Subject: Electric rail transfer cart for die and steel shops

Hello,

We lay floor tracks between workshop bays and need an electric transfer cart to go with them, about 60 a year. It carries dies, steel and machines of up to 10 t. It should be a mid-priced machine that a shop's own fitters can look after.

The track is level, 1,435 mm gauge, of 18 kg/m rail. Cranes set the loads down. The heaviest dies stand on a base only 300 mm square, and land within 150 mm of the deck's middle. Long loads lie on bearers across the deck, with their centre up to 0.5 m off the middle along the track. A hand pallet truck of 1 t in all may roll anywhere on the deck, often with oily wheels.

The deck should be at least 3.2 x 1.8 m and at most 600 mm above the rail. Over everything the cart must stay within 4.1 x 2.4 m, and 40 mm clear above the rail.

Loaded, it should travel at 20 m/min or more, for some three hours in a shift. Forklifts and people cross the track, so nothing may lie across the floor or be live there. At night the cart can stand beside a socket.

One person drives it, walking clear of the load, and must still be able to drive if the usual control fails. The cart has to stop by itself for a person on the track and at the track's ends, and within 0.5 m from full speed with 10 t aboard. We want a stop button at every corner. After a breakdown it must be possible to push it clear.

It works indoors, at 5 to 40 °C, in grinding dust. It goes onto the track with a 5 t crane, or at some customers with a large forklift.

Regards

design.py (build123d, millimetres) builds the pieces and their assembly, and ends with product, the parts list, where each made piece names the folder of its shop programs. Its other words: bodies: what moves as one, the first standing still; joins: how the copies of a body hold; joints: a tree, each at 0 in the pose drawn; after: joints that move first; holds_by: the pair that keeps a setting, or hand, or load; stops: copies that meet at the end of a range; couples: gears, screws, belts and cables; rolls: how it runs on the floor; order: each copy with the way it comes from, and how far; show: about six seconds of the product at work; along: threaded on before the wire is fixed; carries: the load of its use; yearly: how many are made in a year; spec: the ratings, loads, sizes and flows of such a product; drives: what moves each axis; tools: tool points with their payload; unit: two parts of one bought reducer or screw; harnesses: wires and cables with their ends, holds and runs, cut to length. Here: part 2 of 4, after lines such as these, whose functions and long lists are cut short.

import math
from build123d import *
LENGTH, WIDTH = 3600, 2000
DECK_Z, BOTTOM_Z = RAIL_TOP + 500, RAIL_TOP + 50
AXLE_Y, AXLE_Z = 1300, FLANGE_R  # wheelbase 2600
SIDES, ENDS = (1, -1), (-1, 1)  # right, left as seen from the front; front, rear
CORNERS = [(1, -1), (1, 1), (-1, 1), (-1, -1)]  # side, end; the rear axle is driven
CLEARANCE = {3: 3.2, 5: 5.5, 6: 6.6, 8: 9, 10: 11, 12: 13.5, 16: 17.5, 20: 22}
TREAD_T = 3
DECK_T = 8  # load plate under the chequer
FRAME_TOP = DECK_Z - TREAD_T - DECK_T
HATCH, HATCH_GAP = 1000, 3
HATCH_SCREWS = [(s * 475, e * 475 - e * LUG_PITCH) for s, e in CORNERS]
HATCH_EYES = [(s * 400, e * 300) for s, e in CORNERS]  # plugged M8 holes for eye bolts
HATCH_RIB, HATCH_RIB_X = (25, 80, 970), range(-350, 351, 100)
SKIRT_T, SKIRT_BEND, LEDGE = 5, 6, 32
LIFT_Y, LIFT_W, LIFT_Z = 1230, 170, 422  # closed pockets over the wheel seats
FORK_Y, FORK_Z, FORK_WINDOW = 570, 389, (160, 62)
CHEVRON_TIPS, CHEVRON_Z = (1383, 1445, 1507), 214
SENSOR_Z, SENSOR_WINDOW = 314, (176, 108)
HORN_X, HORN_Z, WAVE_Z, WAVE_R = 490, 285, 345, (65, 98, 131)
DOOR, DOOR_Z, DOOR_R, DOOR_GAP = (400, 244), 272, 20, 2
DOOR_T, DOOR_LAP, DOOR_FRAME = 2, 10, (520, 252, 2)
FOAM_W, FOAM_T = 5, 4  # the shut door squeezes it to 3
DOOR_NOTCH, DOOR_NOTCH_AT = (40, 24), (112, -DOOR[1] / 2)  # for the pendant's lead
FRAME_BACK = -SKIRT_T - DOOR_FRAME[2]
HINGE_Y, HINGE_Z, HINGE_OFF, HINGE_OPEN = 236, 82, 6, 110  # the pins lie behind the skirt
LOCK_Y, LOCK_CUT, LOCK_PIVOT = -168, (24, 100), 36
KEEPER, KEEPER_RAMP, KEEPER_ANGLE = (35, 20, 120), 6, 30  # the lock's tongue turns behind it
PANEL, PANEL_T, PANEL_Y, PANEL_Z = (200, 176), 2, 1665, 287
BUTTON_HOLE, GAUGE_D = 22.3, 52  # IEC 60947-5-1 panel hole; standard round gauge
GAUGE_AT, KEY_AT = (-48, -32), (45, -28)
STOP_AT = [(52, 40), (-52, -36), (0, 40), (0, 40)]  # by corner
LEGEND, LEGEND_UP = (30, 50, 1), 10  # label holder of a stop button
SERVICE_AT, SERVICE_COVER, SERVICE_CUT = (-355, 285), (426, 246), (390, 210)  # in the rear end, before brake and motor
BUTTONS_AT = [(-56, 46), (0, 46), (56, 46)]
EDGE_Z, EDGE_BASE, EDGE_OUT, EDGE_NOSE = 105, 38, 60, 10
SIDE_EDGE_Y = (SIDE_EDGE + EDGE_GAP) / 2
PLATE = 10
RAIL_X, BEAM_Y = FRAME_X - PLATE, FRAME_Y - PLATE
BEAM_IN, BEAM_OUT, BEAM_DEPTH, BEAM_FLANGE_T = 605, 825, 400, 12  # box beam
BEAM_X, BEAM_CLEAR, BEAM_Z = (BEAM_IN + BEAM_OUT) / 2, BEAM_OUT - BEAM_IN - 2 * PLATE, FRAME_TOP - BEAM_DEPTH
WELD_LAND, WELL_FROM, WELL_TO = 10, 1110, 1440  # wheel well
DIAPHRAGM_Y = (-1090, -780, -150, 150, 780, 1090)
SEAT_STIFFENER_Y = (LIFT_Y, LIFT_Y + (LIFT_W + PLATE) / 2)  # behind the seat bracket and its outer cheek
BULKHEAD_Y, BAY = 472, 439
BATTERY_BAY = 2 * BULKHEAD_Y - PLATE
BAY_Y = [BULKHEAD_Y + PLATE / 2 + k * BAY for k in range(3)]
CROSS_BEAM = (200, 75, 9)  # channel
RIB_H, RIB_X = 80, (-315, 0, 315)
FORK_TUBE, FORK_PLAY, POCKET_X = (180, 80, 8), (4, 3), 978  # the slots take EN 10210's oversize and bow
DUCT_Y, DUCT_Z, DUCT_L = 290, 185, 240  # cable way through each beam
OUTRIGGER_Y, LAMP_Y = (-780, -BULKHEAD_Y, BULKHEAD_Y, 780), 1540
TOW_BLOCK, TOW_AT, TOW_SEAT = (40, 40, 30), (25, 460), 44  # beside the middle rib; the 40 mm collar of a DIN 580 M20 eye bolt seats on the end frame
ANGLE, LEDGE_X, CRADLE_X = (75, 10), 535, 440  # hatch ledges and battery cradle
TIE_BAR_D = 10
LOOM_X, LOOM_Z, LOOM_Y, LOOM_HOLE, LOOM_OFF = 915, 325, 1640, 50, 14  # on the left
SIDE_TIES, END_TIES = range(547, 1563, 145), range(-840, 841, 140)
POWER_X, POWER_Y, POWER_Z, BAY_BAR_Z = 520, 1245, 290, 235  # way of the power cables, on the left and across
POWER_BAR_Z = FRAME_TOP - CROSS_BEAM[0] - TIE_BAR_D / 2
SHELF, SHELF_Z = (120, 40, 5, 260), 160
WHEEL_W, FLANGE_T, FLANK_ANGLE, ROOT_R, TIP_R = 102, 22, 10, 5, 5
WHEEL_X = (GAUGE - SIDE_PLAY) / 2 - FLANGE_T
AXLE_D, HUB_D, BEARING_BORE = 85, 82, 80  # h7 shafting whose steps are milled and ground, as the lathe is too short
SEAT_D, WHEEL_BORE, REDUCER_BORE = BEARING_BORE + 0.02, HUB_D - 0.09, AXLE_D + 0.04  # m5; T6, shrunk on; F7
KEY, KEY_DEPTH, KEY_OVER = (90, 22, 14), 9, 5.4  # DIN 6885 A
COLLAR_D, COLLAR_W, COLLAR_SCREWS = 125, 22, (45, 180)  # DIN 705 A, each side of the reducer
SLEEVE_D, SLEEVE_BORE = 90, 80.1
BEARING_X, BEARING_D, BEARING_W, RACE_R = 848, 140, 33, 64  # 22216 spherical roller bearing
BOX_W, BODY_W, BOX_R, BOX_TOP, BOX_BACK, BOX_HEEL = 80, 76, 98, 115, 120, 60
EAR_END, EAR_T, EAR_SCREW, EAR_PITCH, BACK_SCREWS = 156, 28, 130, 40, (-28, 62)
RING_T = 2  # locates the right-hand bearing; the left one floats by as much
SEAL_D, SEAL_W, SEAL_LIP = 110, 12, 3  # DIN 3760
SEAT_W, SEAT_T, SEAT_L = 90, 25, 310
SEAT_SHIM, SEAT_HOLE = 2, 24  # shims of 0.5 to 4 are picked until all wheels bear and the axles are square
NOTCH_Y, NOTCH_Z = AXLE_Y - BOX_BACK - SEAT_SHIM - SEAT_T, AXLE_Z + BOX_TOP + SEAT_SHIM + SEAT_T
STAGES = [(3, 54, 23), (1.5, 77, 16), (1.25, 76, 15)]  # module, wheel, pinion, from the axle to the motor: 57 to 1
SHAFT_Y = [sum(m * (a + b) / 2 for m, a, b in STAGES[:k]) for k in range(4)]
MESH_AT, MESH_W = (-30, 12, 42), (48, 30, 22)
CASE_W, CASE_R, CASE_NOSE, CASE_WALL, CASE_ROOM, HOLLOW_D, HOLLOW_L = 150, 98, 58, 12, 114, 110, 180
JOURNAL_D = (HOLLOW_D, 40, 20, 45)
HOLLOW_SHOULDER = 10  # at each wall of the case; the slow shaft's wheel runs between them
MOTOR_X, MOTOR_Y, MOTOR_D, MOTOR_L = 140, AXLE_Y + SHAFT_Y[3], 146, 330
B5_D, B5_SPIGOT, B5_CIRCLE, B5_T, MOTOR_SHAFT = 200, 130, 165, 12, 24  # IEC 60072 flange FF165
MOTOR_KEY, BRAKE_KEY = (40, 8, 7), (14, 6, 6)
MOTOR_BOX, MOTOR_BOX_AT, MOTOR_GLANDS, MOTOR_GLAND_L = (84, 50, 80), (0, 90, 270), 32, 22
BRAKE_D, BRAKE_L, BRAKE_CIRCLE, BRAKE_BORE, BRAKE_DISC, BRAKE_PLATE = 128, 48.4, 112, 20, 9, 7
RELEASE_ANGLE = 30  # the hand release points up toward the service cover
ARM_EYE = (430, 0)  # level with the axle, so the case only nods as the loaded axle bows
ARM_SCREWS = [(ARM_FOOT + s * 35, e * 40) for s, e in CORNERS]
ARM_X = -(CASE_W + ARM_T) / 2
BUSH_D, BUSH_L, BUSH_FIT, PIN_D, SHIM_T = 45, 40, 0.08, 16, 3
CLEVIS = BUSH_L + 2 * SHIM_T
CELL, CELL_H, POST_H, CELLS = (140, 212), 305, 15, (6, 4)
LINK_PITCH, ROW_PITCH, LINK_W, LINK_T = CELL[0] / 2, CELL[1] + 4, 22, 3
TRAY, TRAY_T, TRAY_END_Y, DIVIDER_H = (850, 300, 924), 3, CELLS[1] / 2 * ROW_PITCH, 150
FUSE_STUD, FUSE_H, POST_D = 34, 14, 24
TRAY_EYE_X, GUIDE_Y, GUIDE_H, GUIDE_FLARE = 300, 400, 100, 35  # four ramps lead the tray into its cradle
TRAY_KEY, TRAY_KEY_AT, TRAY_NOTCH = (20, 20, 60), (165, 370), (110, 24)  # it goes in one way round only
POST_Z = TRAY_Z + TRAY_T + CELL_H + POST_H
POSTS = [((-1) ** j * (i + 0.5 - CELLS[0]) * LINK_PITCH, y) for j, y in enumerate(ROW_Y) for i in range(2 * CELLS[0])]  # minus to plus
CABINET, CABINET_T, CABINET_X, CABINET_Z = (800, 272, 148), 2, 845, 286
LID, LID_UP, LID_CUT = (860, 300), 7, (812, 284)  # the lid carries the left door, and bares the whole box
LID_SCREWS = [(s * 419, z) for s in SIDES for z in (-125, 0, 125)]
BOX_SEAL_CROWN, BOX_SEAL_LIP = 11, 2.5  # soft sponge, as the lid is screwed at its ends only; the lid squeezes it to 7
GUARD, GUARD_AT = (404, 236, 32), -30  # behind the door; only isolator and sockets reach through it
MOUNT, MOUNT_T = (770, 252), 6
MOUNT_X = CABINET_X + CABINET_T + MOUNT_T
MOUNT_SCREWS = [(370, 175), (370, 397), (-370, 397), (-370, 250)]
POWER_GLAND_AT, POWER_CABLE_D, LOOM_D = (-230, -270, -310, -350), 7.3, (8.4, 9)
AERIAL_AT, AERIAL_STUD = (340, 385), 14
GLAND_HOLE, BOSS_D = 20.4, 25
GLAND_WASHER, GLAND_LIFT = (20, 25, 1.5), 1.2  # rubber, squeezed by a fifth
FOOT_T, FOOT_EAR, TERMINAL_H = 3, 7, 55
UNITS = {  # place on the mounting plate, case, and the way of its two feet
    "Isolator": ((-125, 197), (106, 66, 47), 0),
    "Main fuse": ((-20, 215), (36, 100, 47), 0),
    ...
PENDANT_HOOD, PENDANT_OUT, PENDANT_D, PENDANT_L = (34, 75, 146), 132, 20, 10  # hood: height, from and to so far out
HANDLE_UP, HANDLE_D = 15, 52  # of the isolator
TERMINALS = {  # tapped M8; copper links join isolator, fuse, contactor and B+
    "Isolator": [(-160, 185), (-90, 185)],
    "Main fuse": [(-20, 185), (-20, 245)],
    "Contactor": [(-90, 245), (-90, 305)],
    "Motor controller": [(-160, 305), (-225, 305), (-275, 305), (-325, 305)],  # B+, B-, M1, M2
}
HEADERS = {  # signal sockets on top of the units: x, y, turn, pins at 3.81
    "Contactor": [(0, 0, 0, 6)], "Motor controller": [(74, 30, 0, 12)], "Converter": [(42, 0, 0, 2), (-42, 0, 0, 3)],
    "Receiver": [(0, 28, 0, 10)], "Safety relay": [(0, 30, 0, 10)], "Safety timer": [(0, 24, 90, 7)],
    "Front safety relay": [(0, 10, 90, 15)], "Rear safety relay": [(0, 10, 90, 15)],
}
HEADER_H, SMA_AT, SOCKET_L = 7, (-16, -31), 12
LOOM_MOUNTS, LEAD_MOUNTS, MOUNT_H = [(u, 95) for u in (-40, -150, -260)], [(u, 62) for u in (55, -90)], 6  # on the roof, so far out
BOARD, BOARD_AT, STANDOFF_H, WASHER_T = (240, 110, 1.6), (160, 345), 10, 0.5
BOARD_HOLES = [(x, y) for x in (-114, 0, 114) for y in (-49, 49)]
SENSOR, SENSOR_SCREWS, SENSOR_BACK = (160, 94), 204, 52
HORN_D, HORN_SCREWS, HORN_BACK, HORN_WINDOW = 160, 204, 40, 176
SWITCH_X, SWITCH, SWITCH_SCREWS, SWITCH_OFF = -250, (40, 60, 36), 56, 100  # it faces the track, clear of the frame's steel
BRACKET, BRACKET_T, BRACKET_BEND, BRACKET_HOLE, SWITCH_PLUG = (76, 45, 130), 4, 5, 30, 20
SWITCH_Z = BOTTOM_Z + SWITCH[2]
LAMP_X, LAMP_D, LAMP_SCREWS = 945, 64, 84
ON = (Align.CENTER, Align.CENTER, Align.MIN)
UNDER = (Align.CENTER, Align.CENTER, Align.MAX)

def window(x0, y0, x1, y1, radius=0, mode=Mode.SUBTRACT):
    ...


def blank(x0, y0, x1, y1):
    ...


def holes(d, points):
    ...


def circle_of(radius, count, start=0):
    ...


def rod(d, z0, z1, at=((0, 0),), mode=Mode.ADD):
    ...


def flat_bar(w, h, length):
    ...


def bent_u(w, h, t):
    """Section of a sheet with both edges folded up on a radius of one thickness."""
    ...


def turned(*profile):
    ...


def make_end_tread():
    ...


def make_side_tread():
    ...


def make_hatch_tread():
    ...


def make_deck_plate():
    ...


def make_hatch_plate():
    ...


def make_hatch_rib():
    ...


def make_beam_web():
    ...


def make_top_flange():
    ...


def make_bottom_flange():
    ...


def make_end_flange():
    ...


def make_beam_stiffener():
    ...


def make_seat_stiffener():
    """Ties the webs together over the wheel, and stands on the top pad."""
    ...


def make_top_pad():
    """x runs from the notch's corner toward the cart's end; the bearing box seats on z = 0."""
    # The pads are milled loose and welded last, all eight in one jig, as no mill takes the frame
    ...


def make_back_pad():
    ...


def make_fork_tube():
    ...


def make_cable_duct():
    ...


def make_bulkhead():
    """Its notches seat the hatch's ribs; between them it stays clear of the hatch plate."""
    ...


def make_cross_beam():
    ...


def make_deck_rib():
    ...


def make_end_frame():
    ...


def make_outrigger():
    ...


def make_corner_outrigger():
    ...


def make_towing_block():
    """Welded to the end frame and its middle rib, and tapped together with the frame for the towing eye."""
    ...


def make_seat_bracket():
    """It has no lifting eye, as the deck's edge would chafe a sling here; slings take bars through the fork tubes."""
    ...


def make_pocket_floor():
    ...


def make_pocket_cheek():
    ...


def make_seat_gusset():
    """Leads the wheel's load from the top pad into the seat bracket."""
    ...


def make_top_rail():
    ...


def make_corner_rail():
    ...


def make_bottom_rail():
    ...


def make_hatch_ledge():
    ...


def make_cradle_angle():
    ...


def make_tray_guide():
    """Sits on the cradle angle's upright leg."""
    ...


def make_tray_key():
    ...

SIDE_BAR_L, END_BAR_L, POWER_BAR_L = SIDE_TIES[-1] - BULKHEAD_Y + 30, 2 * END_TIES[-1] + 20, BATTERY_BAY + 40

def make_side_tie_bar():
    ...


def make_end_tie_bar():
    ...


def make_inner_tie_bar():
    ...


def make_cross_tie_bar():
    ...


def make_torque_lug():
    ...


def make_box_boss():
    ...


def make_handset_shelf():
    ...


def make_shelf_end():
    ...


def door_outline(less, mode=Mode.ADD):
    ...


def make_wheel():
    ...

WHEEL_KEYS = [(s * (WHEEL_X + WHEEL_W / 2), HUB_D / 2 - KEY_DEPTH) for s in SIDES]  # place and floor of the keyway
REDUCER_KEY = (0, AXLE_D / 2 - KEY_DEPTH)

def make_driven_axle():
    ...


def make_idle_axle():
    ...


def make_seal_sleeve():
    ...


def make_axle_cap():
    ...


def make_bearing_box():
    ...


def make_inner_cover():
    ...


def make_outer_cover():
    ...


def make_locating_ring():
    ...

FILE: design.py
def tray_wall(height, eyes=()):
    half = TRAY[0] / 2 - TRAY_T
    with BuildPart() as wall:
        with BuildSketch() as outline:
            blank(-half, TRAY_T, half, height)
            chamfer(outline.vertices().group_by(Axis.Y)[0], TRAY_T)
            for x in eyes:  # for the crane
                with Locations((x, height)):
                    SlotOverall(120, 70, rotation=90)
                    holes(30, [(0, 28)])
        extrude(amount=TRAY_T / 2, both=True)
    return wall.part


def make_tray_end():
    return tray_wall(TRAY[1], (-TRAY_EYE_X, TRAY_EYE_X))


def make_tray_divider():
    return tray_wall(DIVIDER_H)


def copper_link(pitch):
    with BuildPart() as link:
        with BuildSketch():
            SlotCenterToCenter(pitch, LINK_W)
            holes(CLEARANCE[8], [(s * pitch / 2, 0) for s in SIDES])
        extrude(amount=LINK_T)
    return link.part


def make_cell_link():
    return copper_link(LINK_PITCH)


def make_row_link():
    return copper_link(ROW_PITCH)


def box_openings():
    with BuildSketch() as cuts:
        with Locations(*[(y, z - CABINET_Z) for y, z in MOUNT_SCREWS]):
            Circle(5)
        with Locations(*[(y, DUCT_Z - CABINET_Z) for y in POWER_GLAND_AT]):
            Circle(GLAND_HOLE / 2)
    return cuts.sketch


def make_control_box():
    (length, height, depth), t = CABINET, CABINET_T
    with BuildPart() as box:
        extrude(Plane.YZ * bent_u(height, depth, t), length / 2, both=True)
        extrude(box_openings(), t, mode=Mode.SUBTRACT)
    return box.part


def make_box_end():
    (_, height, depth), t = CABINET, CABINET_T
    with BuildPart() as end:
        with BuildSketch() as outline:
            blank(t, t - height / 2, depth, height / 2 - t)
            fillet(outline.vertices().group_by(Axis.X)[0], t)
            holes(GLAND_HOLE, [(LOOM_X - CABINET_X, LOOM_Z - CABINET_Z)])
        extrude(amount=t / 2, both=True)
    return end.part


def make_box_lid():
    with BuildPart() as lid:
        with BuildSketch():
            with Locations((0, LID_UP)):
                RectangleRounded(*LID, 8)
            door_outline(0, Mode.SUBTRACT)
            holes(6, LID_SCREWS)
            holes(GLAND_HOLE, [(AERIAL_AT[0], AERIAL_AT[1] - CABINET_Z)])
        extrude(amount=-SKIRT_T)
    return lid.part


def guard_openings():
    middle = lambda name, up=0: (UNITS[name][0][0] - GUARD_AT, UNITS[name][0][1] + up - CABINET_Z)
    width, height, _ = UNITS["Charging socket"][1]
    hood_w, under_hood, _ = UNITS["Pendant socket"][1]
    with BuildSketch() as cuts:
        with Locations(middle("Isolator", HANDLE_UP)):
            Circle(HANDLE_D / 2 + 3)
        with Locations(middle("Charging socket")):
            RectangleRounded(width + 6, height + 6, 4)
        with Locations(middle("Pendant socket", (under_hood + PENDANT_HOOD[0] - PENDANT_L) / 2)):
            RectangleRounded(hood_w + 6, PENDANT_HOOD[0] + PENDANT_L + 6, 2)
        with Locations((LOCK_Y - GUARD_AT, LOCK_PIVOT)):
            Circle(5.5)  # for the tongue's screw
    return cuts.sketch


def make_touch_guard():
    with BuildPart() as guard:
        extrude(Plane.YZ * bent_u(*GUARD[1:], CABINET_T), GUARD[0] / 2, both=True)
        extrude(guard_openings(), CABINET_T, mode=Mode.SUBTRACT)
    return guard.part


def unit_feet(name):
    """The two screw holes of a unit, about its middle."""
    _, size, way = UNITS[name]
    reach = size[way] / 2 + FOOT_EAR
    return [(0, s * reach) if way else (s * reach, 0) for s in SIDES]


UNIT_SCREWS = [(UNITS[name][0][0] + x, UNITS[name][0][1] + y) for name in UNITS for x, y in unit_feet(name)]
STANDOFFS = [(BOARD_AT[0] + x, BOARD_AT[1] + y) for x, y in BOARD_HOLES]


def make_mounting_plate():
    with BuildPart() as plate:
        with BuildSketch():
            with Locations((0, CABINET_Z)):
                RectangleRounded(*MOUNT, 5)
            window(POWER_GLAND_AT[0] + 25, 0, -MOUNT[0], DUCT_Z + 28, 8)
            holes(CLEARANCE[8], MOUNT_SCREWS)
            holes(5, UNIT_SCREWS)
            holes(3, STANDOFFS)
        extrude(amount=MOUNT_T)
    return plate.part


def make_relay_board():
    with BuildPart() as board:
        with BuildSketch():
            Rectangle(*BOARD[:2])
            holes(CLEARANCE[3], BOARD_HOLES)
        extrude(amount=BOARD[2])
    return board.part


# ---- Bought: bearings and drive

def make_bearing_outer_ring():
    with BuildPart() as ring:
        Cylinder(BEARING_D / 2, BEARING_W)
        chamfer(ring.edges().filter_by(GeomType.CIRCLE), 1.5)
        with BuildSketch(Plane.XZ):
            Circle(RACE_R)
            window(0, -BEARING_W, RACE_R + 1, BEARING_W, mode=Mode.INTERSECT)
        revolve(axis=Axis.Z, mode=Mode.SUBTRACT)
    return ring.part


def make_bearing_inner_ring():
    with BuildPart() as ring:
        with BuildSketch(Plane.XZ):
            for s in SIDES:
                blank(46, s * 1.5, RACE_R, s * 14)  # two rows of barrel rollers
            Circle(RACE_R - 0.04, mode=Mode.INTERSECT)
            blank(BEARING_BORE / 2, -BEARING_W / 2, 47.5, BEARING_W / 2)
        revolve(axis=Axis.Z)
        chamfer(ring.edges().filter_by(GeomType.CIRCLE).group_by(SortBy.RADIUS)[0], 1.5)
    return ring.part


def make_shaft_seal():
    r, out, w = SLEEVE_D / 2, SEAL_D / 2, SEAL_W
    return turned((r + 2.5, 0), (out, 0), (out, w), (out - 2.5, w), (out - 2.5, 3.5), (r + 4, 3.5), (r + 4.5, w - 1), (r + 2.5, w - 1), (r, w - 3), (r, w - 3.5), (r + 2.5, 3.5))


def make_key(length, width, height):
    with BuildPart() as key:
        with BuildSketch():
            SlotOverall(length, width)
        extrude(amount=height)
    return key.part


def case_outline(less):
    """Teardrop round the output wheel and the input pinion."""
    big, small, span = CASE_R - less, CASE_NOSE - less, SHAFT_Y[3]
    sin = (big - small) / span
    cos = math.sqrt(1 - sin ** 2)
    with BuildSketch() as outline:
        with BuildLine():
            back = ThreePointArc((big * sin, big * cos), (-big, 0), (big * sin, -big * cos))
            nose = ThreePointArc((span + small * sin, -small * cos), (span + small, 0), (span + small * sin, small * cos))
            Line(back @ 1, nose @ 0)
            Line(nose @ 1, back @ 0)
        make_face()
    return outline.sketch


B5_SCREWS, BRAKE_SCREWS = circle_of(B5_CIRCLE / 2, 4, 45), circle_of(BRAKE_CIRCLE / 2, 3, 60)


def make_reducer_case():
    motor = [(SHAFT_Y[3], 0)]
    with BuildPart() as case:
        extrude(case_outline(0), CASE_W / 2, both=True)
        fillet(case.edges().group_by(Axis.Z)[0] + case.edges().group_by(Axis.Z)[-1], 6)
        rod(150, 4 - HOLLOW_L / 2, HOLLOW_L / 2 - 4)  # output bearing bosses
        rod(66, 0, CASE_W / 2 + 5, [(SHAFT_Y[1], 0)])
        rod(100, 0, MOTOR_X, motor)  # lantern
        rod(B5_D, MOTOR_X - 16, MOTOR_X, motor)
        with Locations(Plane((90, 78, 0), z_dir=(0, 1, 0))):
            Cylinder(11, 28, align=ON)  # breather
        with Locations(Plane((120, -72, 0), z_dir=(0, -1, 0))):
            Cylinder(11, 16, align=ON)  # drain plug
        extrude(case_outline(CASE_WALL), CASE_ROOM / 2, both=True, mode=Mode.SUBTRACT)
        Hole(HOLLOW_D / 2 + 0.04)
        for k in (1, 2):
            rod(JOURNAL_D[k] + 0.08, -68.1, 68.1, [(SHAFT_Y[k], 0)], Mode.SUBTRACT)
        rod(JOURNAL_D[3] + 0.08, 0, MOTOR_X, motor, Mode.SUBTRACT)
        rod(70.2, 89.9, 106.1, motor, Mode.SUBTRACT)
        rod(B5_SPIGOT, MOTOR_X - 4, MOTOR_X, motor, Mode.SUBTRACT)
        rod(10, MOTOR_X - 16, MOTOR_X, [(SHAFT_Y[3] + x, y) for x, y in B5_SCREWS], Mode.SUBTRACT)
        rod(12, -CASE_W / 2, 17 - CASE_W / 2, ARM_SCREWS, Mode.SUBTRACT)
    return case.part


def gear(stage, which):
    """A wheel (1) or pinion (2) of the reducer, as its pitch cylinder."""
    with Locations((0, 0, MESH_AT[stage])):
        Cylinder(STAGES[stage][0] * STAGES[stage][which] / 2 - 0.2, MESH_W[stage])


def keyed_bore(d, z0, z1, key_w, key_top):
    rod(d, z0, z1, mode=Mode.SUBTRACT)
    with Locations((0, 0, z0)):
        Box(key_w, key_top, z1 - z0, align=(Align.CENTER, Align.MIN, Align.MIN), mode=Mode.SUBTRACT)


def make_reducer_output():
    with BuildPart() as hub:
        Cylinder(HOLLOW_D / 2, HOLLOW_L)
        with Locations(*[(0, 0, s * (CASE_ROOM - 0.2 - HOLLOW_SHOULDER) / 2) for s in SIDES]):
            Cylinder(HOLLOW_D / 2 + 2, HOLLOW_SHOULDER)
        gear(0, 1)
        keyed_bore(REDUCER_BORE, -HOLLOW_L / 2, HOLLOW_L / 2, KEY[1], AXLE_D / 2 + KEY_OVER)
        with Locations(*[Plane((0, 0, s * HOLLOW_L / 2), z_dir=(0, 0, s)) for s in SIDES]):
            CounterSinkHole(REDUCER_BORE / 2 - 1, REDUCER_BORE / 2 + 1, 3, 60)
    return hub.part


COLLAR_HOLES = [Rot(0, 0, angle) * Plane.YZ.offset(COLLAR_D / 2).location for angle in COLLAR_SCREWS]


def make_axle_collar():
    with BuildPart() as collar:
        rod(COLLAR_D, 0, COLLAR_W)
        Hole(REDUCER_BORE / 2)
        chamfer(collar.edges().filter_by(GeomType.CIRCLE), 1)
        with Locations(*[Pos(0, 0, COLLAR_W / 2) * hole for hole in COLLAR_HOLES]):
            Hole(6, COLLAR_D / 4)
    return collar.part


def make_reducer_countershaft(k):
    with BuildPart() as shaft:
        rod(JOURNAL_D[k], -68, 68)
        gear(k - 1, 2)
        gear(k, 1)
    return shaft.part


def make_reducer_input():
    with BuildPart() as quill:
        gear(2, 2)
        rod(17, MESH_AT[2], CASE_ROOM / 2)
        rod(JOURNAL_D[3], CASE_ROOM / 2, MOTOR_X - 6)
        rod(70, 90, 106)  # its bearing
        keyed_bore(MOTOR_SHAFT, MOTOR_X - 53, MOTOR_X, MOTOR_KEY[1], 15.3)
    return quill.part


def make_motor_stator():
    with BuildPart() as stator:
        rod(B5_SPIGOT - 0.04, -3.5, 0)
        rod(B5_D, 0, B5_T)
        rod(MOTOR_D - 4, 0, MOTOR_L)
        rod(MOTOR_D, 35, MOTOR_L - 100)  # magnet yoke between the end shields
        with Locations(MOTOR_BOX_AT):
            Box(*MOTOR_BOX)
            with Locations(*[Location((-MOTOR_BOX[0] / 2, 0, s * MOTOR_GLANDS / 2), (0, -90, 0)) for s in SIDES]):
                Cylinder(12, MOTOR_GLAND_L, align=ON)
        rod(98, 30, MOTOR_L - 25, mode=Mode.SUBTRACT)
        Hole(15.04)
        rod(CLEARANCE[10], 0, B5_T, B5_SCREWS, Mode.SUBTRACT)
        rod(6, MOTOR_L - 15, MOTOR_L, BRAKE_SCREWS, Mode.SUBTRACT)
    return stator.part


MOTOR_KEY_AT = Plane((0, 8, -28), (0, 0, 1), (0, 1, 0)).location
BRAKE_KEY_AT = Plane((0, 6.5, MOTOR_L + 11), (0, 0, 1), (0, 1, 0)).location


def make_motor_rotor():
    with BuildPart() as rotor:
        rod(MOTOR_SHAFT, -50, 0)
        rod(30, -3, MOTOR_L - 1)
        rod(38, 30.1, MOTOR_L - 25.1)
        rod(96, 50, 220)  # wound armature
        rod(64, 245, 290)  # commutator
        rod(BRAKE_BORE, MOTOR_L - 1, MOTOR_L + 23)
        add([MOTOR_KEY_AT * make_key(*MOTOR_KEY), BRAKE_KEY_AT * make_key(*BRAKE_KEY)], mode=Mode.SUBTRACT)
    return rotor.part


def make_brake_body():
    """Coil body with its springs, armature plate and hand release, drawn braked."""
    with BuildPart() as body:
        rod(BRAKE_D, BRAKE_DISC + BRAKE_PLATE + 0.2, BRAKE_L)
        chamfer(body.edges().group_by(Axis.Z)[-1], 1.2)
        rod(BRAKE_D - 1, BRAKE_DISC, BRAKE_DISC + BRAKE_PLATE)
        rod(10, 0, BRAKE_L - 2, BRAKE_SCREWS)
        with Locations(Location((0, 0, 34), RELEASE_ANGLE) * Plane.YZ.offset(BRAKE_D / 2 - 2).location):
            rod(10, 0, 60)
            rod(20, 60, 90)
        Hole(17.5)
        with Locations(*BRAKE_SCREWS):
            Hole(3.2)
    return body.part


def make_brake_disc():
    with BuildPart() as disc:
        rod(BRAKE_CIRCLE - 12, 0, BRAKE_DISC)
        rod(34, 0, 20)
        keyed_bore(BRAKE_BORE, 0, 20, BRAKE_KEY[1], 12.8)
    return disc.part


def make_torque_bush():
    with BuildPart() as bush:
        Cylinder((BUSH_D + BUSH_FIT) / 2, BUSH_L - 10)
        Cylinder(13, BUSH_L)
        Hole(PIN_D / 2 + 0.1)
    return bush.part


# ---- Bought: electrics

CELL_POSTS = [(s * LINK_PITCH / 2, 0) for s in SIDES]


def make_battery_cell():
    with BuildPart() as cell:
        Box(CELL[0] - 3, CELL[1] - 3, CELL_H - 20, align=ON)
        with Locations((0, 0, CELL_H)):
            Box(CELL[0] - 0.6, CELL[1] - 0.6, 20, align=UNDER)  # lid
        rod(POST_D, CELL_H, CELL_H + POST_H, CELL_POSTS)
        rod(36, CELL_H, CELL_H + 30, [(0, 62)])  # valve cap
        rod(8, CELL_H - 5, CELL_H + POST_H, CELL_POSTS, Mode.SUBTRACT)
    return cell.part


def make_battery_fuse():
    """A bar on the battery's post carries the cube fuse on an insulated stud."""
    with BuildPart() as fuse:
        with BuildSketch():
            window(-12, -10, FUSE_STUD + 12, 10, 3, Mode.ADD)
            holes(CLEARANCE[8], [(0, 0)])
        extrude(amount=LINK_T)
        with Locations((FUSE_STUD, 0, FUSE_H)):
            Box(22, 19, FUSE_H + 6, align=UNDER)
            Cylinder(4, 12, align=ON)
    return fuse.part


def post_hood(pitch, room, bar=0, cable_at=None):
    """Soft hood over live posts, whose tops are z = 0. Its barbs catch under a bar so wide; with none, it grips its post."""
    wall, skirt, inside = 1.5, 8, POST_D + (1 if bar else -0.4)
    with BuildPart() as hood:
        for width, top, mode in ((inside + 2 * wall, room + wall, Mode.ADD), (inside, room, Mode.SUBTRACT)):
            with BuildSketch(Plane.XY.offset(-skirt)):
                SlotCenterToCenter(pitch, width) if pitch else Circle(width / 2)
            extrude(amount=skirt + top, mode=mode)
        if bar:
            with BuildSketch(Plane.YZ):
                Polygon((bar / 2 - 0.8, 0), (inside / 2, -6), (inside / 2, 0), align=None)
                mirror(about=Plane.YZ)
            extrude(amount=max(pitch / 2 - 17, 4), both=True)
            with Locations((0, 0, LINK_T)):
                Box(2 * wall, inside, room - LINK_T, align=ON)  # rib that stands on the bar
        if cable_at is not None:
            with Locations((cable_at, -inside / 2, -1)):
                Box(16, 12, room + 1, align=ON, mode=Mode.SUBTRACT)
    return hood.part


def make_link_cover():
    return post_hood(LINK_PITCH, LINK_T + 5.5, LINK_W)


def make_row_cover():
    return post_hood(ROW_PITCH, LINK_T + 5.5, LINK_W)


def make_fuse_cover():
    return post_hood(FUSE_STUD + 8, FUSE_H + 12.2, 20, FUSE_STUD / 2)


def make_post_cap():
    return post_hood(0, 12, cable_at=0)


def unit_terminals(name):
    return [(y - UNITS[name][0][0], z - UNITS[name][0][1]) for y, z in TERMINALS.get(name, [])]


def unit_case(name):
    """Case, feet and power terminals of a unit on the mounting plate."""
    _, (length, width, height), way = UNITS[name]
    ears = 4 * FOOT_EAR
    with BuildPart() as case:
        with BuildSketch():
            RectangleRounded(length, width, 3)
        extrude(amount=height)
        with BuildSketch():
            RectangleRounded(length + ears * (1 - way), width + ears * way, 3)
            holes(CLEARANCE[5], unit_feet(name))
        extrude(amount=FOOT_T)
        if name in TERMINALS:
            rod(20, height, TERMINAL_H, unit_terminals(name))
            rod(8, TERMINAL_H - 20, TERMINAL_H, unit_terminals(name), Mode.SUBTRACT)
    return case.part


def make_unit(name):
    with BuildPart() as unit:
        add(unit_case(name))
        with Locations((0, 0, UNITS[name][1][2])):
            for x, y, turn, pins in HEADERS.get(name, []):
                with Locations(Location((x, y, HEADER_H), turn)):
                    Box(3.81 * pins + 3.4, 13.4, HEADER_H, align=UNDER)
                    Box(3.81 * pins + 1.2, 11.4, HEADER_H - 0.5, align=UNDER, mode=Mode.SUBTRACT)
            if name == "Receiver":
                rod(6.35, 0, SOCKET_L, [SMA_AT])
            elif name == "Main fuse":
                Box(24, 32, 14, align=ON)  # fuse link
            elif name == "Isolator":
                rod(30, 0, 60, [(0, HANDLE_UP)])
                rod(HANDLE_D, 60, 70, [(0, HANDLE_UP)])
                with Locations((0, HANDLE_UP, 70)):
                    Box(12, HANDLE_D - 4, 18, align=ON)  # handle
            elif name == "Motor controller":
                with Locations((-25, 18)):
                    Box(140, 74, 18, align=ON)  # cover of the power stage
            elif name == "Converter":
                with GridLocations(0, 8, 1, 7):
                    Box(56, 2, 8, align=ON)  # fins
            elif name == "Control fuse":
                Box(18, 16, 10, align=ON)  # fuse carrier
            elif name == "Charging socket":
                Box(36, 16.5, 16, align=UNDER, mode=Mode.SUBTRACT)  # mouth for an SB50 plug
    return unit.part


def make_pendant_socket():
    (width, length, height), (rise, root, front) = UNITS["Pendant socket"][1], PENDANT_HOOD
    top = length / 2
    with BuildPart() as socket:
        add(unit_case("Pendant socket"))
        with BuildSketch(Plane.YZ):
            Polygon((0, root), (top, root), (top + rise, height), (top + rise, front), (top, front), (top, height), (0, height), align=None)
        extrude(amount=width / 2, both=True)
        with Locations(Plane((0, top, PENDANT_OUT), z_dir=(0, -1, 0))):
            rod(PENDANT_D, 0, PENDANT_L)  # GX20, 12 pins
            rod(PENDANT_D - 3, 1, PENDANT_L, mode=Mode.SUBTRACT)
    return socket.part


def make_gland(cable):
    with BuildPart() as gland:
        add(turned((0, -9), (10, -9), (10, 10), (12, 10), (12, 21), (8, 26), (0, 26)))
        hexagon(25, 0, 6)
        hexagon(25, 10, 19)
        Hole(cable / 2)
    return gland.part


def make_edge_trim(length, width, radius, wall, crown, lip=1.5):
    """Rubber channel pushed over the rim of a box or tube, which ends at z = 0."""
    grip = 8
    with BuildPart() as trim:
        for more, top, mode in ((lip, crown, Mode.ADD), (0, 0, Mode.SUBTRACT)):
            with BuildSketch(Plane.XY.offset(-grip)):
                RectangleRounded(length + 2 * more, width + 2 * more, radius + more)
                RectangleRounded(length - 2 * (wall + more), width - 2 * (wall + more), max(radius - wall - more, 0.5), mode=Mode.SUBTRACT)
            extrude(amount=grip + top, mode=mode)
    return trim.part


def make_box_seal():
    return make_edge_trim(*CABINET[:2], 2 * CABINET_T, CABINET_T, BOX_SEAL_CROWN, BOX_SEAL_LIP)


def make_duct_grommet():
    width, height, wall = FORK_TUBE
    return make_edge_trim(width, height, 1.5 * wall, wall, 3)


def make_tie_mount():
    with BuildPart() as mount:
        Box(28, 28, 2, align=UNDER)
        Box(12, 8, MOUNT_H, align=UNDER)
        with Locations((0, 0, -2.2)):
            Box(12, 5, 2, align=UNDER, mode=Mode.SUBTRACT)
    return mount.part


def make_aerial():
    back = -AERIAL_STUD - SOCKET_L
    return turned((0, back), (3.2, back), (3.2, -AERIAL_STUD), (10, -AERIAL_STUD), (10, 0), (24, 0), (24, 8), (21, 24), (15, 29), (0, 29))


def make_handset():
    with BuildPart() as handset:
        Box(64, 170, 40, align=ON)
        fillet(handset.edges().filter_by(Axis.Z), 14)
        rod(16, 40, 44, [(x, y) for x in (-14, 14) for y in (-55, -25, 5)])
        rod(14, 40, 48, [(0, 52)])
        rod(28, 48, 56, [(0, 52)])  # stop button
    return handset.part


def make_obstacle_sensor():
    """Its ears seat on the back of the end frame at z = 0, and it looks along z."""
    front = PLATE + SKIRT_T
    with BuildPart() as sensor:
        with BuildSketch(Plane.XY.offset(-SENSOR_BACK)):
            RectangleRounded(*SENSOR, 5)
        extrude(amount=SENSOR_BACK + front)
        chamfer(sensor.edges().group_by(Axis.Z)[-1], 2)
        with Locations((0, 0, front)):
            with GridLocations(0, 18, 1, 4):
                Box(SENSOR[0] - 20, 9, 2, mode=Mode.SUBTRACT)  # ribbed radome
        ears(SENSOR_SCREWS, 40)
        rod(12, -SENSOR_BACK - SOCKET_L, 0)  # M12 socket
    return sensor.part


def ears(apart, width):
    Box(apart + 16, width, FOOT_T, align=UNDER)
    rod(CLEARANCE[5], -FOOT_T, 0, [(s * apart / 2, 0) for s in SIDES], Mode.SUBTRACT)


def make_horn():
    r = HORN_D / 2
    with BuildPart() as horn:
        add(turned((0, -HORN_BACK), (35, -HORN_BACK), (35, -22), (r, -FOOT_T), (r, 8), (r - 4, 8), (r - 8, 1), (18, 1), (12, 7), (0, 7)))
        Torus(48, 7)  # the flasher's lens, behind the sound slots
        ears(HORN_SCREWS, 30)
    return horn.part


def make_track_switch():
    with BuildPart() as switch:
        Box(*SWITCH, align=UNDER)
        fillet(switch.edges().filter_by(Axis.Z), 3)
        ears(SWITCH_SCREWS, 24)
        rod(12, 0, BRACKET_T + SOCKET_L)  # M12 socket, up through the bracket
    return switch.part


def make_warning_lamp():
    with BuildPart() as lamp:
        rod(LAMP_D - 6, -100, 0)
        fillet(lamp.edges().sort_by(Axis.Z)[0], 16)
        rod(LAMP_D, -22, 0)
        ears(LAMP_SCREWS, 22)
    return lamp.part


def make_button_collar(face=0):
    """Bezel and M22 barrel of a panel device, with a button or lens that stands so far out."""
    with BuildPart() as collar:
        rod(29.5, 0, 11)
        chamfer(collar.edges().sort_by(Axis.Z)[-1], 1.5)
        rod(22, -14, 11 + face)
    return collar.part


def make_legend_holder():
    width, height, t = LEGEND
    with BuildPart() as holder:
        with BuildSketch(Pos(0, LEGEND_UP)):
            RectangleRounded(width, height, 3)
        extrude(amount=t)
        with BuildSketch(Pos(0, LEGEND_UP + height / 2 - 9, t)):
            RectangleRounded(width, 18, 3)
            RectangleRounded(width - 4, 14, 1, mode=Mode.SUBTRACT)
        extrude(amount=1.5)
        Hole(BUTTON_HOLE / 2)
    return holder.part


def make_stop_head():
    with BuildPart() as head:
        rod(40, 20, 39)
        fillet(head.edges().sort_by(Axis.Z)[-1], 9)
        rod(18, 11, 20)
    return head.part


def make_key_switch():
    with BuildPart() as switch:
        add(make_button_collar(1))
        with BuildSketch(Plane.YZ):
            blank(-4, 10, 4, 24)
            window(-12, 22, 12, 42, 7, Mode.ADD)
            holes(5, [(0, 37)])
        extrude(amount=1, both=True)
    return switch.part


BLOCK_BACK = 45


def make_contact_block():
    with BuildPart() as block:
        rod(29, -16, -PANEL_T)  # fixing ring
        with Locations((0, 0, -BLOCK_BACK)):
            Box(30, 38, BLOCK_BACK - 16, align=ON)
        rod(22, -16, 0, mode=Mode.SUBTRACT)
    return block.part


def make_battery_gauge():
    with BuildPart() as gauge:
        rod(GAUGE_D + 6, 0, 5)
        chamfer(gauge.edges().sort_by(Axis.Z)[-1], 2)
        rod(GAUGE_D, -BLOCK_BACK, 0)
        with Locations((0, 0, 5)):
            Box(30, 32, 3, mode=Mode.SUBTRACT)
    return gauge.part


def make_gauge_display():
    return flat_bar(30, 32, 1)


# ---- Bought: door fittings and fasteners

TONGUE_Z, TONGUE_T, TONGUE_SQUARE, LOCK_PROUD = FRAME_BACK - KEEPER[1], 4, 7, 3
LOCK_PLATE, GASKET_T, GASKET_SQUEEZE = (30, 116, 5), 1.5, 0.5


def make_lock_body():
    w, h = LOCK_CUT[0] - 0.3, LOCK_CUT[1] - 0.3
    with BuildPart() as body:
        with BuildSketch(Plane.XY.offset(LOCK_PROUD)):
            RectangleRounded(*LOCK_PLATE)
        extrude(amount=GASKET_T - GASKET_SQUEEZE - LOCK_PROUD)
        with Locations((0, 0, LOCK_PROUD)):
            Box(w, h, LOCK_PROUD - TONGUE_Z - 0.1, align=UNDER)
        with BuildSketch(Plane.XZ):  # spring catches behind the door
            Polygon((-w / 2 - 0.7, -DOOR_T), (-w / 2, -DOOR_T - 8), (w / 2, -DOOR_T - 8), (w / 2 + 0.7, -DOOR_T), align=None)
        extrude(amount=20, both=True)
        with Locations((0, -12, LOCK_PROUD)):
            Box(w - 2, h - 32, -TONGUE_Z, align=UNDER, mode=Mode.SUBTRACT)  # finger well
        with Locations((0, LOCK_PIVOT, LOCK_PROUD)):
            CounterBoreHole(6.05, 10.1, 8.1)
    return body.part


def make_lock_gasket():
    with BuildPart() as gasket:
        with BuildSketch():
            RectangleRounded(*LOCK_PLATE)
            Rectangle(*LOCK_CUT, mode=Mode.SUBTRACT)
        extrude(amount=GASKET_T)
    return gasket.part


def make_lock_barrel():
    with BuildPart() as barrel:
        rod(20, LOCK_PROUD - 8, LOCK_PROUD)
        rod(12, TONGUE_Z, 0)
        Box(1.5, 8, 24, mode=Mode.SUBTRACT)  # keyhole
        with Locations((0, 0, TONGUE_Z)):
            Box(TONGUE_SQUARE - 0.1, TONGUE_SQUARE - 0.1, TONGUE_T - 0.3, align=UNDER)
        rod(5, TONGUE_Z - TONGUE_T, TONGUE_Z + 10, mode=Mode.SUBTRACT)
    return barrel.part


def make_lock_tongue():
    with BuildPart() as tongue:
        with BuildSketch(Plane.XY.offset(TONGUE_Z)):
            window(-44, -9, 10, 9, 5, Mode.ADD)
            Rectangle(TONGUE_SQUARE, TONGUE_SQUARE, mode=Mode.SUBTRACT)
        extrude(amount=-TONGUE_T)
        with BuildSketch(Plane.YZ.offset(-14)):  # ramps that draw the door onto its seal
            for s in SIDES:
                with Locations(Location((s * 9, TONGUE_Z), -20 * s)):
                    Rectangle(16, 4)
        extrude(amount=-32, mode=Mode.SUBTRACT)
    return tongue.part


HINGE_W, HINGE_PIN, NECK_R, NECK_T = 24, 6, 49, 8


def make_hinge_base():
    """Two lugs and their pin, which lies along y."""
    with BuildPart() as base:
        with GridLocations(0, HINGE_W + 10.2, 1, 2):
            Box(16, 10, 2 * HINGE_OFF)
        Cylinder(HINGE_PIN / 2, HINGE_W + 10, rotation=(90, 0, 0))
    return base.part


def make_hinge_arm():
    """Its goose neck reaches round the door's frame, and its spoke stops against the frame's back."""
    out, foot = NECK_R + NECK_T, HINGE_OFF - FRAME_BACK - DOOR_T
    with BuildPart() as arm:
        with BuildSketch(Plane.XZ):
            Circle(out)
            Circle(NECK_R, mode=Mode.SUBTRACT)
            window(-out, foot, out, out)
            with Locations(Rot(0, 0, HINGE_OPEN)):
                window(-out, -out, out, HINGE_OFF - NECK_T)
                Polygon((0, 4), (-10, HINGE_OFF), (-NECK_R - 2, HINGE_OFF), (-NECK_R - 2, HINGE_OFF - NECK_T), (0, HINGE_OFF - NECK_T), align=None)
            blank(-out - 18, foot - 4, -NECK_R - 2, foot)
            Circle(HINGE_OFF - 0.5)
            Circle(HINGE_PIN / 2 + 0.05, mode=Mode.SUBTRACT)
        extrude(amount=HINGE_W / 2, both=True)
    return arm.part


def make_door_seal():
    with BuildPart() as seal:
        with BuildSketch():
            door_outline(DOOR_LAP - FOAM_W)
            door_outline(DOOR_LAP, Mode.SUBTRACT)
        extrude(amount=FOAM_T)
    return seal.part


def make_notch_grommet():
    """Its lips grip the door round the notch, and a lead is pushed through its web."""
    with BuildPart() as grommet:
        for more, z, thick, foot in ((0, -DOOR_T, DOOR_T, DOOR_GAP), (3, 0, 0.8, DOOR_GAP), (3, -DOOR_T - 0.8, 0.8, DOOR_LAP + 0.5)):
            with BuildSketch(Plane.XY.offset(z)):
                SlotOverall(DOOR_NOTCH[0] + more, DOOR_NOTCH[1] + more, rotation=90)
                window(-DOOR_NOTCH[0], -DOOR_NOTCH[0], DOOR_NOTCH[0], foot)
            extrude(amount=thick)
    return grommet.part


def hexagon(across_flats, z0, z1, mode=Mode.ADD):
    with BuildSketch(Plane.XY.offset(z0)) as outline:
        RegularPolygon(across_flats / 2, 6, major_radius=False)
    extrude(outline.sketch, z1 - z0, mode=mode)


def make_cap_screw(d, length):
    head, socket = {5: (8.5, 4), 6: (10, 5), 8: (13, 6), 10: (16, 8), 12: (18, 10), 16: (24, 14), 20: (30, 17)}[d]
    with BuildPart() as screw:
        rod(head, 0, d)
        chamfer(screw.edges().sort_by(Axis.Z)[-1], d / 10)
        rod(d, -length, 0)
        hexagon(socket, 0.45 * d, d, Mode.SUBTRACT)
    return screw.part


def make_button_screw(d, length):
    head, high, socket = {3: (5.7, 1.65, 2), 5: (9.5, 2.75, 3), 8: (14, 4.4, 5)}[d]
    with BuildPart() as screw:
        add(turned((0, -length), (d / 2, -length), (d / 2, 0), (head / 2, 0), (head / 2, 0.2 * high), (0.4 * head, 0.65 * high), (0.65 * socket, high), (0, high)))
        hexagon(socket, 0.35 * high, high, Mode.SUBTRACT)
    return screw.part


def make_hatch_screw():
    with BuildPart() as screw:
        add(turned((0, -20), (4, -20), (4, -5), (9, 0), (0, 0)))
        hexagon(5, -3.5, 0, Mode.SUBTRACT)
    return screw.part


def make_thumb_screw():
    return turned((0, -10), (2.5, -10), (2.5, 0), (10, 0), (10, 3.5), (9.5, 4), (0, 4))


def make_set_screw(d, length):
    with BuildPart() as screw:
        rod(d, -length, 0)
        hexagon(d / 2, -0.4 * d, 0, Mode.SUBTRACT)
    return screw.part


def washer(bore, d, thickness):
    return turned((bore / 2, 0), (d / 2, 0), (d / 2, thickness), (bore / 2, thickness))


def make_terminal_bolt():
    with BuildPart() as bolt:
        hexagon(13, 0, 5.3)
        rod(8, -16, 0)
    return bolt.part


def make_nut(d, across_flats, height):
    with BuildPart() as nut:
        hexagon(across_flats, 0, height)
        Hole(d / 2)
    return nut.part


def make_pin_nut():
    with BuildPart() as nut:
        hexagon(24, 0, 14.8)
        rod(22, 14.8, 19.6)
        Hole(PIN_D / 2)
    return nut.part


# ---- Bought: grease nipple and standoff, to their data sheets

GREASE_D = 10  # thread, major diameter
GREASE_DEEP = 5.5  # length of the thread
GREASE_AF = 11  # hexagon, across flats
GREASE_BODY = 3  # height of the hexagon
GREASE_ANGLE = 0  # the head's lean from the thread's axis
GREASE_Z = 3  # height at which the head's axis leaves the thread's
GREASE_OUT = 0  # along the head's axis to its foot
GREASE_HEAD = 6.5  # diameter of the head's bead, which the coupler grips

def make_grease_nipple():
    lean = math.radians(GREASE_ANGLE)
    along = (math.sin(lean), 0, math.cos(lean))
    with BuildPart() as nipple:
        Cylinder(GREASE_D / 2, GREASE_DEEP, align=(Align.CENTER, Align.CENTER, Align.MAX))
        chamfer(nipple.edges().group_by(Axis.Z)[0], 0.6)
        with BuildSketch():
            RegularPolygon(GREASE_AF / 2, 6, major_radius=False, rotation=30)  # a flat faces +x
        extrude(amount=GREASE_BODY)
        with BuildSketch(Plane(origin=(0, 0, GREASE_Z), x_dir=(along[2], 0, -along[0]), z_dir=(0, -1, 0))):  # half the head
            f = GREASE_OUT
            Polygon((0, 0), (3, 0), (3, f), (2.45, f + 1.4), (2.45, f + 2.8), (GREASE_HEAD / 2, f + 3.8), (GREASE_HEAD / 2, f + 4.9), (1.6, f + 7.5), (0, f + 7.5), align=None)
        revolve(axis=Axis((0, 0, GREASE_Z), along))
        with Locations(Plane(origin=(0, 0, GREASE_Z), x_dir=(along[2], 0, -along[0]), z_dir=along).offset(GREASE_OUT + 7.5)):
            Cylinder(1, 1, mode=Mode.SUBTRACT)
            with Locations((0, 0, -0.9)):
                Sphere(0.9)  # the ball that closes it
        with Locations((0, 0, -GREASE_DEEP)):
            Cylinder(1.25, GREASE_DEEP + GREASE_Z, align=(Align.CENTER, Align.CENTER, Align.MIN), mode=Mode.SUBTRACT)
    return nipple.part


BRASS_M = 3  # both threads, major diameter
BRASS_PITCH = 0.5  # thread pitch
BRASS_L = 10  # length of the hexagon, the height that it gives
BRASS_STUD = 6  # stud length
BRASS_AF = 5.5  # width across flats
BRASS_DEPTH = 6  # female thread depth


def make_brass_standoff():
    up, down = (Align.CENTER, Align.CENTER, Align.MIN), (Align.CENTER, Align.CENTER, Align.MAX)
    with BuildPart() as standoff:
        Cylinder(0.59 * BRASS_AF, BRASS_L, align=up)
        chamfer(standoff.edges().filter_by(GeomType.CIRCLE), 0.08 * BRASS_AF)  # turned ends, which cut the hexagon's corners
        with BuildSketch():
            RegularPolygon(BRASS_AF / 2, 6, major_radius=False, rotation=30)
        extrude(amount=BRASS_L, mode=Mode.INTERSECT)
        with Locations((0, 0, BRASS_L)):
            Cylinder(BRASS_M / 2, BRASS_DEPTH, align=down, mode=Mode.SUBTRACT)  # female thread, at its major diameter
        Cylinder(BRASS_M / 2 - 0.65 * BRASS_PITCH, 1.5 * BRASS_PITCH, align=down)  # undercut
        with Locations((0, 0, -1.5 * BRASS_PITCH)):
            Cylinder(BRASS_M / 2, BRASS_STUD - 1.5 * BRASS_PITCH, align=down)  # stud
        chamfer(standoff.edges().group_by(Axis.Z)[0], 0.6 * BRASS_PITCH)
    return standoff.part


# ---- Places

def sideways(x, y, z, way=1):
    """Upright, with the piece's z toward +x or -x."""
    return Plane((x, y, z), (0, way, 0), (way, 0, 0)).location


def crosswise(x, y, z, way=1):
    """Upright, with the piece's x toward +x or -x, and its z along the track."""
    return Plane((x, y, z), (way, 0, 0), (0, -way, 0)).location


def on_axle(x, end, way):
    """On an axle, with the piece's x upward, at the keys."""
    return Plane((x, end * AXLE_Y, AXLE_Z), (0, 0, 1), (way, 0, 0)).location


def on_left(out, along, z):
    """Upright on the left side, facing outward."""
    return sideways(-out, -along, z, -1)


def spot(place, *point):
    return [round(v, 2) for v in (place * Pos(*point)).position]


def heading(place, *way):
    return [round(v, 4) for v in ((place * Pos(*way)).position - place.position).normalized()]


FLIP = Rot(180, 0, 0)
SIDE_FACES = [sideways(s * WIDTH / 2, 0, 0, s) for s in SIDES]
END_FACES = [crosswise(0, e * LENGTH / 2, 0, -e) for e in ENDS]
END_BACKS = [face * Pos(0, 0, -SKIRT_T - PLATE) for face in END_FACES]
LID_PLACE, SERVICE_PLACE = SIDE_FACES[1] * Pos(0, CABINET_Z, SKIRT_T), END_FACES[1] * Pos(*SERVICE_AT, PANEL_T)
DOORS = [SIDE_FACES[0] * Pos(0, DOOR_Z), LID_PLACE]
HINGES = [door * Pos(HINGE_Y, e * HINGE_Z, FRAME_BACK - HINGE_OFF) for door in DOORS for e in ENDS]
LOCKS = [door * Pos(LOCK_Y, LOCK_PIVOT) for door in DOORS]
PANELS = [sideways(s * (WIDTH / 2 + PANEL_T), e * PANEL_Y, PANEL_Z, s) for s, e in CORNERS]
STOPS = [panel * Pos(*at) for panel, at in zip(PANELS, STOP_AT)]
CONTROLS = [PANELS[1] * Pos(*at) for at in (KEY_AT, *BUTTONS_AT)]  # key, reset, horn, ready lamp
GAUGE_PLACE = PANELS[0] * Pos(*GAUGE_AT)
SIDE_EDGES = [Plane((s * WIDTH / 2, e * SIDE_EDGE_Y, EDGE_Z), (0, e, 0), (s, 0, 0)).location for s, e in CORNERS]
END_EDGES = [face * Pos(0, EDGE_Z) for face in END_FACES]
SENSORS = [back * Pos(0, SENSOR_Z) for back in END_BACKS]
HORNS = [back * Pos(HORN_X, HORN_Z) for back in END_BACKS]
BRACKETS = [back * Pos(SWITCH_X, SWITCH_Z) * Rot(0, 180, 0) for back in END_BACKS]
SWITCHES = [bracket * Pos(0, 0, SWITCH_OFF) * Rot(-90, 0, 0) for bracket in BRACKETS]
LAMPS = [Plane((s * LAMP_X, e * (LAMP_Y - PLATE / 2), CHEVRON_Z), (0, 0, 1), (0, e, 0)).location for s, e in CORNERS]
EARS = [(SENSORS, SENSOR_SCREWS), (HORNS, HORN_SCREWS), (SWITCHES, SWITCH_SCREWS), (LAMPS, LAMP_SCREWS)]
BOXES = [sideways(s * BEARING_X, e * AXLE_Y, AXLE_Z, e) for s, e in CORNERS]
BEARINGS = [on_axle(s * BEARING_X, e, s) for s, e in CORNERS]
BOX_BOLTS = [*[box * Pos(EAR_SCREW, BOX_TOP - EAR_T, s * EAR_PITCH / 2) * Rot(90, 0, 0) for box in BOXES for s in SIDES],
             *[box * Pos(-BOX_BACK - SEAT_SHIM - SEAT_T, v) * Rot(0, -90, 0) for box in BOXES for v in BACK_SCREWS]]
AXLE_KEYS = [(*WHEEL_KEYS[SIDES.index(s)], e) for s, e in CORNERS] + [(*REDUCER_KEY, 1)]
COLLARS = [on_axle(x, 1, 1) for x in (HOLLOW_L / 2, -HOLLOW_L / 2 - COLLAR_W)]
COLLAR_GRUBS = [collar * Pos(0, 0, COLLAR_W / 2) * hole for collar in COLLARS for hole in COLLAR_HOLES]
OUTER_COVERS = [place * Location((0, 0, BOX_W / 2), -90 * s * e) for place, (s, e) in zip(BEARINGS, CORNERS)]
INNER_COVERS = [place * FLIP * Pos(0, 0, BOX_W / 2) for place in BEARINGS]
REDUCER, MOTOR = sideways(0, AXLE_Y, AXLE_Z), sideways(MOTOR_X, MOTOR_Y, AXLE_Z)
BRAKE, ARM_PIN = MOTOR * Pos(0, 0, MOTOR_L), REDUCER * Pos(*ARM_EYE, ARM_X)
MOUNT_FACE = on_left(MOUNT_X, 0, 0)
POWER_GLANDS = [on_left(CABINET_X + CABINET_T + GLAND_LIFT, along, DUCT_Z) for along in POWER_GLAND_AT]
LOOM_GLANDS = [crosswise(-LOOM_X, e * (CABINET[0] / 2 + GLAND_LIFT), LOOM_Z, -e) for e in ENDS]
AERIAL = SIDE_FACES[1] * Pos(*AERIAL_AT, SKIRT_T + GLAND_LIFT)
ENTRIES = [place * Pos(0, 0, -GLAND_LIFT) for place in (*POWER_GLANDS, *LOOM_GLANDS, AERIAL)]
CABINET_ROOF = CABINET_Z + CABINET[1] / 2 - CABINET_T
BATTERY_FUSE = Location((*POSTS[-1], POST_Z), -90)
LINKS = list(zip(POSTS[1:-1:2], POSTS[2::2]))
CELL_LINKS = [Pos((a[0] + b[0]) / 2, a[1], POST_Z) for a, b in LINKS if a[1] == b[1]]
ROW_LINKS = [Location((a[0], (a[1] + b[1]) / 2, POST_Z), 90) for a, b in LINKS if a[1] != b[1]]


if __name__ == "__main__":
    web, stiffener, rib, outrigger = make_beam_web(), make_beam_stiffener(), make_deck_rib(), make_outrigger()
    end_tread, side_tread, link_cover = make_end_tread(), make_side_tread(), make_link_cover()
    wheel, bearing_box, inner_cover, outer_cover = make_wheel(), make_bearing_box(), make_inner_cover(), make_outer_cover()
    end_frame, cell, link, block, bolt = make_end_frame(), make_battery_cell(), make_cell_link(), make_contact_block(), make_terminal_bolt()
    m20, m10, m8 = make_cap_screw(20, 55), make_cap_screw(10, 25), make_button_screw(8, 16)
    m5, m5_mid, m5_long = make_button_screw(5, 8), make_button_screw(5, 12), make_button_screw(5, 16)
    assembly = Compound(children=[
        *[sideways(s * x, 0, 0) * web for s in SIDES for x in (BEAM_IN + PLATE / 2, BEAM_OUT - PLATE / 2)],  # Beam web
        *[crosswise(s * BEAM_X, 0, FRAME_TOP - BEAM_FLANGE_T / 2) * make_top_flange() for s in SIDES],  # Top flange
        *[crosswise(s * BEAM_X, 0, BEAM_Z + WELD_LAND + BEAM_FLANGE_T / 2) * make_bottom_flange() for s in SIDES],  # Bottom flange
        *[crosswise(s * BEAM_X, e * (BEAM_Y + WELL_TO) / 2, NOTCH_Z + WELD_LAND + BEAM_FLANGE_T / 2) * make_end_flange() for s, e in CORNERS],  # End flange
        *[crosswise(s * BEAM_X, y, 0) * stiffener for s in SIDES for y in DIAPHRAGM_Y],  # Beam stiffener
        *[crosswise(0, e * y, 0, s) * make_seat_stiffener() for s, e in CORNERS for y in SEAT_STIFFENER_Y],  # Seat stiffener
        *[Location((s * BEARING_X, e * NOTCH_Y, NOTCH_Z - SEAT_T), 90 * e) * make_top_pad() for s, e in CORNERS],  # Top pad
        *[crosswise(s * BEARING_X, e * (NOTCH_Y + SEAT_T), AXLE_Z, e) * make_back_pad() for s, e in CORNERS],  # Back pad
        *[sideways(s * BEAM_X, DUCT_Y, DUCT_Z) * make_cable_duct() for s in SIDES],  # Cable duct
        *[sideways(0, e * FORK_Y, FORK_Z) * make_fork_tube() for e in ENDS],  # Fork tube
        *[crosswise(0, e * BULKHEAD_Y, 0) * make_bulkhead() for e in ENDS],  # Bulkhead
        *[Plane((0, e * y, FRAME_TOP - CROSS_BEAM[0] / 2), (0, 0, 1), (e, 0, 0)).location * make_cross_beam() for e in ENDS for y in BAY_Y[1:]],  # Cross beam
        *[sideways(x, e * y, FRAME_TOP, e) * rib for e in ENDS for y in BAY_Y for x in RIB_X],  # Deck rib
        *[back * Pos(0, 0, PLATE / 2) * end_frame for back in END_BACKS],  # End frame
        *[back * Pos(*TOW_AT) * make_towing_block() for back in END_BACKS],  # Towing block
        *[crosswise(s * LEDGE_X, 0, FRAME_TOP, -s) * FLIP * make_hatch_ledge() for s in SIDES],  # Hatch ledge
        *[crosswise(s * CRADLE_X, 0, BOTTOM_Z, -s) * make_cradle_angle() for s in SIDES],  # Cradle angle
        *[crosswise(0, e * GUIDE_Y, 0, s) * make_tray_guide() for s, e in CORNERS],  # Tray guide
        Pos(TRAY_KEY_AT[0], (BATTERY_BAY - TRAY_KEY[1]) / 2, TRAY_KEY_AT[1]) * make_tray_key(),  # Tray key-1
        *[crosswise(0, y, 0, s) * outrigger for s in SIDES for y in OUTRIGGER_Y],  # Outrigger
        *[crosswise(0, e * LAMP_Y, 0, s) * make_corner_outrigger() for s, e in CORNERS],  # Corner outrigger
        *[crosswise(0, e * LIFT_Y, 0, s) * make_seat_bracket() for s, e in CORNERS],  # Seat bracket
        *[Pos(s * (BEAM_OUT + POCKET_X) / 2, e * LIFT_Y, LIFT_Z - PLATE / 2) * make_pocket_floor() for s, e in CORNERS],  # Pocket floor
        *[crosswise(0, e * (LIFT_Y + k * (LIFT_W + PLATE) / 2), 0, s) * make_pocket_cheek() for s, e in CORNERS for k in ENDS],  # Pocket cheek
        *[crosswise(0, e * LIFT_Y, 0, s) * make_seat_gusset() for s, e in CORNERS],  # Seat gusset
        *[sideways(s * (RAIL_X + PLATE / 2), 0, 0) * make_top_rail() for s in SIDES],  # Top rail
        *[sideways(s * (RAIL_X + PLATE / 2), 0, 0, e) * make_corner_rail() for s, e in CORNERS],  # Corner rail
        *[sideways(s * (RAIL_X + PLATE / 2), 0, 0) * make_bottom_rail() for s in SIDES],  # Bottom rail
        *[crosswise(-LOOM_X, e * (BULKHEAD_Y + SIDE_TIES[-1]) / 2, LOOM_Z - LOOM_OFF) * make_side_tie_bar() for e in ENDS],  # Side tie bar
        *[sideways(0, e * LOOM_Y, NOTCH_Z - TIE_BAR_D / 2) * make_end_tie_bar() for e in ENDS],  # End tie bar
        *[crosswise(-s * POWER_X, BAY_Y[2] - POWER_BAR_L / 2, POWER_BAR_Z) * make_inner_tie_bar() for s in SIDES],  # Inner tie bar
        crosswise(-POWER_X, 0, BAY_BAR_Z) * make_inner_tie_bar(),  # Inner tie bar-3
        sideways(0, POWER_Y, POWER_BAR_Z) * make_cross_tie_bar(),  # Cross tie bar-1
        *[ARM_PIN * Pos(0, 0, s * (CLEVIS + PLATE) / 2) * make_torque_lug() for s in SIDES],  # Torque lug
        *[on_left((BEAM_OUT + CABINET_X) / 2, *at) * make_box_boss() for at in MOUNT_SCREWS],  # Box boss
        crosswise(BEAM_OUT + SHELF[0] / 2, 0, SHELF_Z) * make_handset_shelf(),  # Handset shelf-1
        *[sideways(BEAM_OUT + SHELF[0] / 2, e * (SHELF[3] + SHELF[2]) / 2, SHELF_Z + SHELF[1] / 2) * make_shelf_end() for e in ENDS],  # Shelf end
        Pos(0, 0, FRAME_TOP) * make_deck_plate(),  # Deck plate-1
        *[Pos(s * WIDTH / 4, e * (LENGTH + HATCH) / 4, DECK_Z - TREAD_T) * end_tread for s, e in CORNERS],  # End tread
        *[Pos(s * (WIDTH + HATCH) / 4, 0, DECK_Z - TREAD_T) * side_tread for s in SIDES],  # Side tread
        Pos(0, 0, FRAME_TOP) * make_hatch_plate(),  # Hatch plate-1
        Pos(0, 0, DECK_Z - TREAD_T) * make_hatch_tread(),  # Hatch tread-1
        *[crosswise(x, 0, FRAME_TOP - HATCH_RIB[1] / 2) * make_hatch_rib() for x in HATCH_RIB_X],  # Hatch rib
        *[Pos(x, y, FRAME_TOP + DECK_T) * make_hatch_screw() for x, y in HATCH_SCREWS],  # Hatch screw
        *[Pos(x, y, FRAME_TOP + DECK_T) * make_set_screw(8, 8) for x, y in HATCH_EYES],  # Hatch plug

        Pos(0, AXLE_Y, AXLE_Z) * make_driven_axle(),  # Driven axle-1
        Pos(0, -AXLE_Y, AXLE_Z) * make_idle_axle(),  # Idle axle-1
        *[place * make_axle_collar() for place in COLLARS],  # Axle collar
        *[place * make_set_screw(12, 20) for place in COLLAR_GRUBS],  # Collar screw
        *[on_axle(s * WHEEL_X, e, s) * wheel for s, e in CORNERS],  # Wheel
        *[Pos(x, e * AXLE_Y, AXLE_Z + floor) * make_key(*KEY) for x, floor, e in AXLE_KEYS],  # Axle key
        *[on_axle(s * (WHEEL_X + WHEEL_W), e, s) * make_seal_sleeve() for s, e in CORNERS],  # Seal sleeve
        *[place * make_bearing_inner_ring() for place in BEARINGS],  # Bearing inner ring
        *[place * make_bearing_outer_ring() for place in BEARINGS],  # Bearing outer ring
        *[place * Pos(0, 0, k * (BEARING_W + RING_T) / 2) * make_locating_ring() for place in BEARINGS[:2] for k in ENDS],  # Locating ring
        *[place * Pos(0, 0, BEARING_W / 2) * make_axle_cap() for place in BEARINGS],  # Axle cap
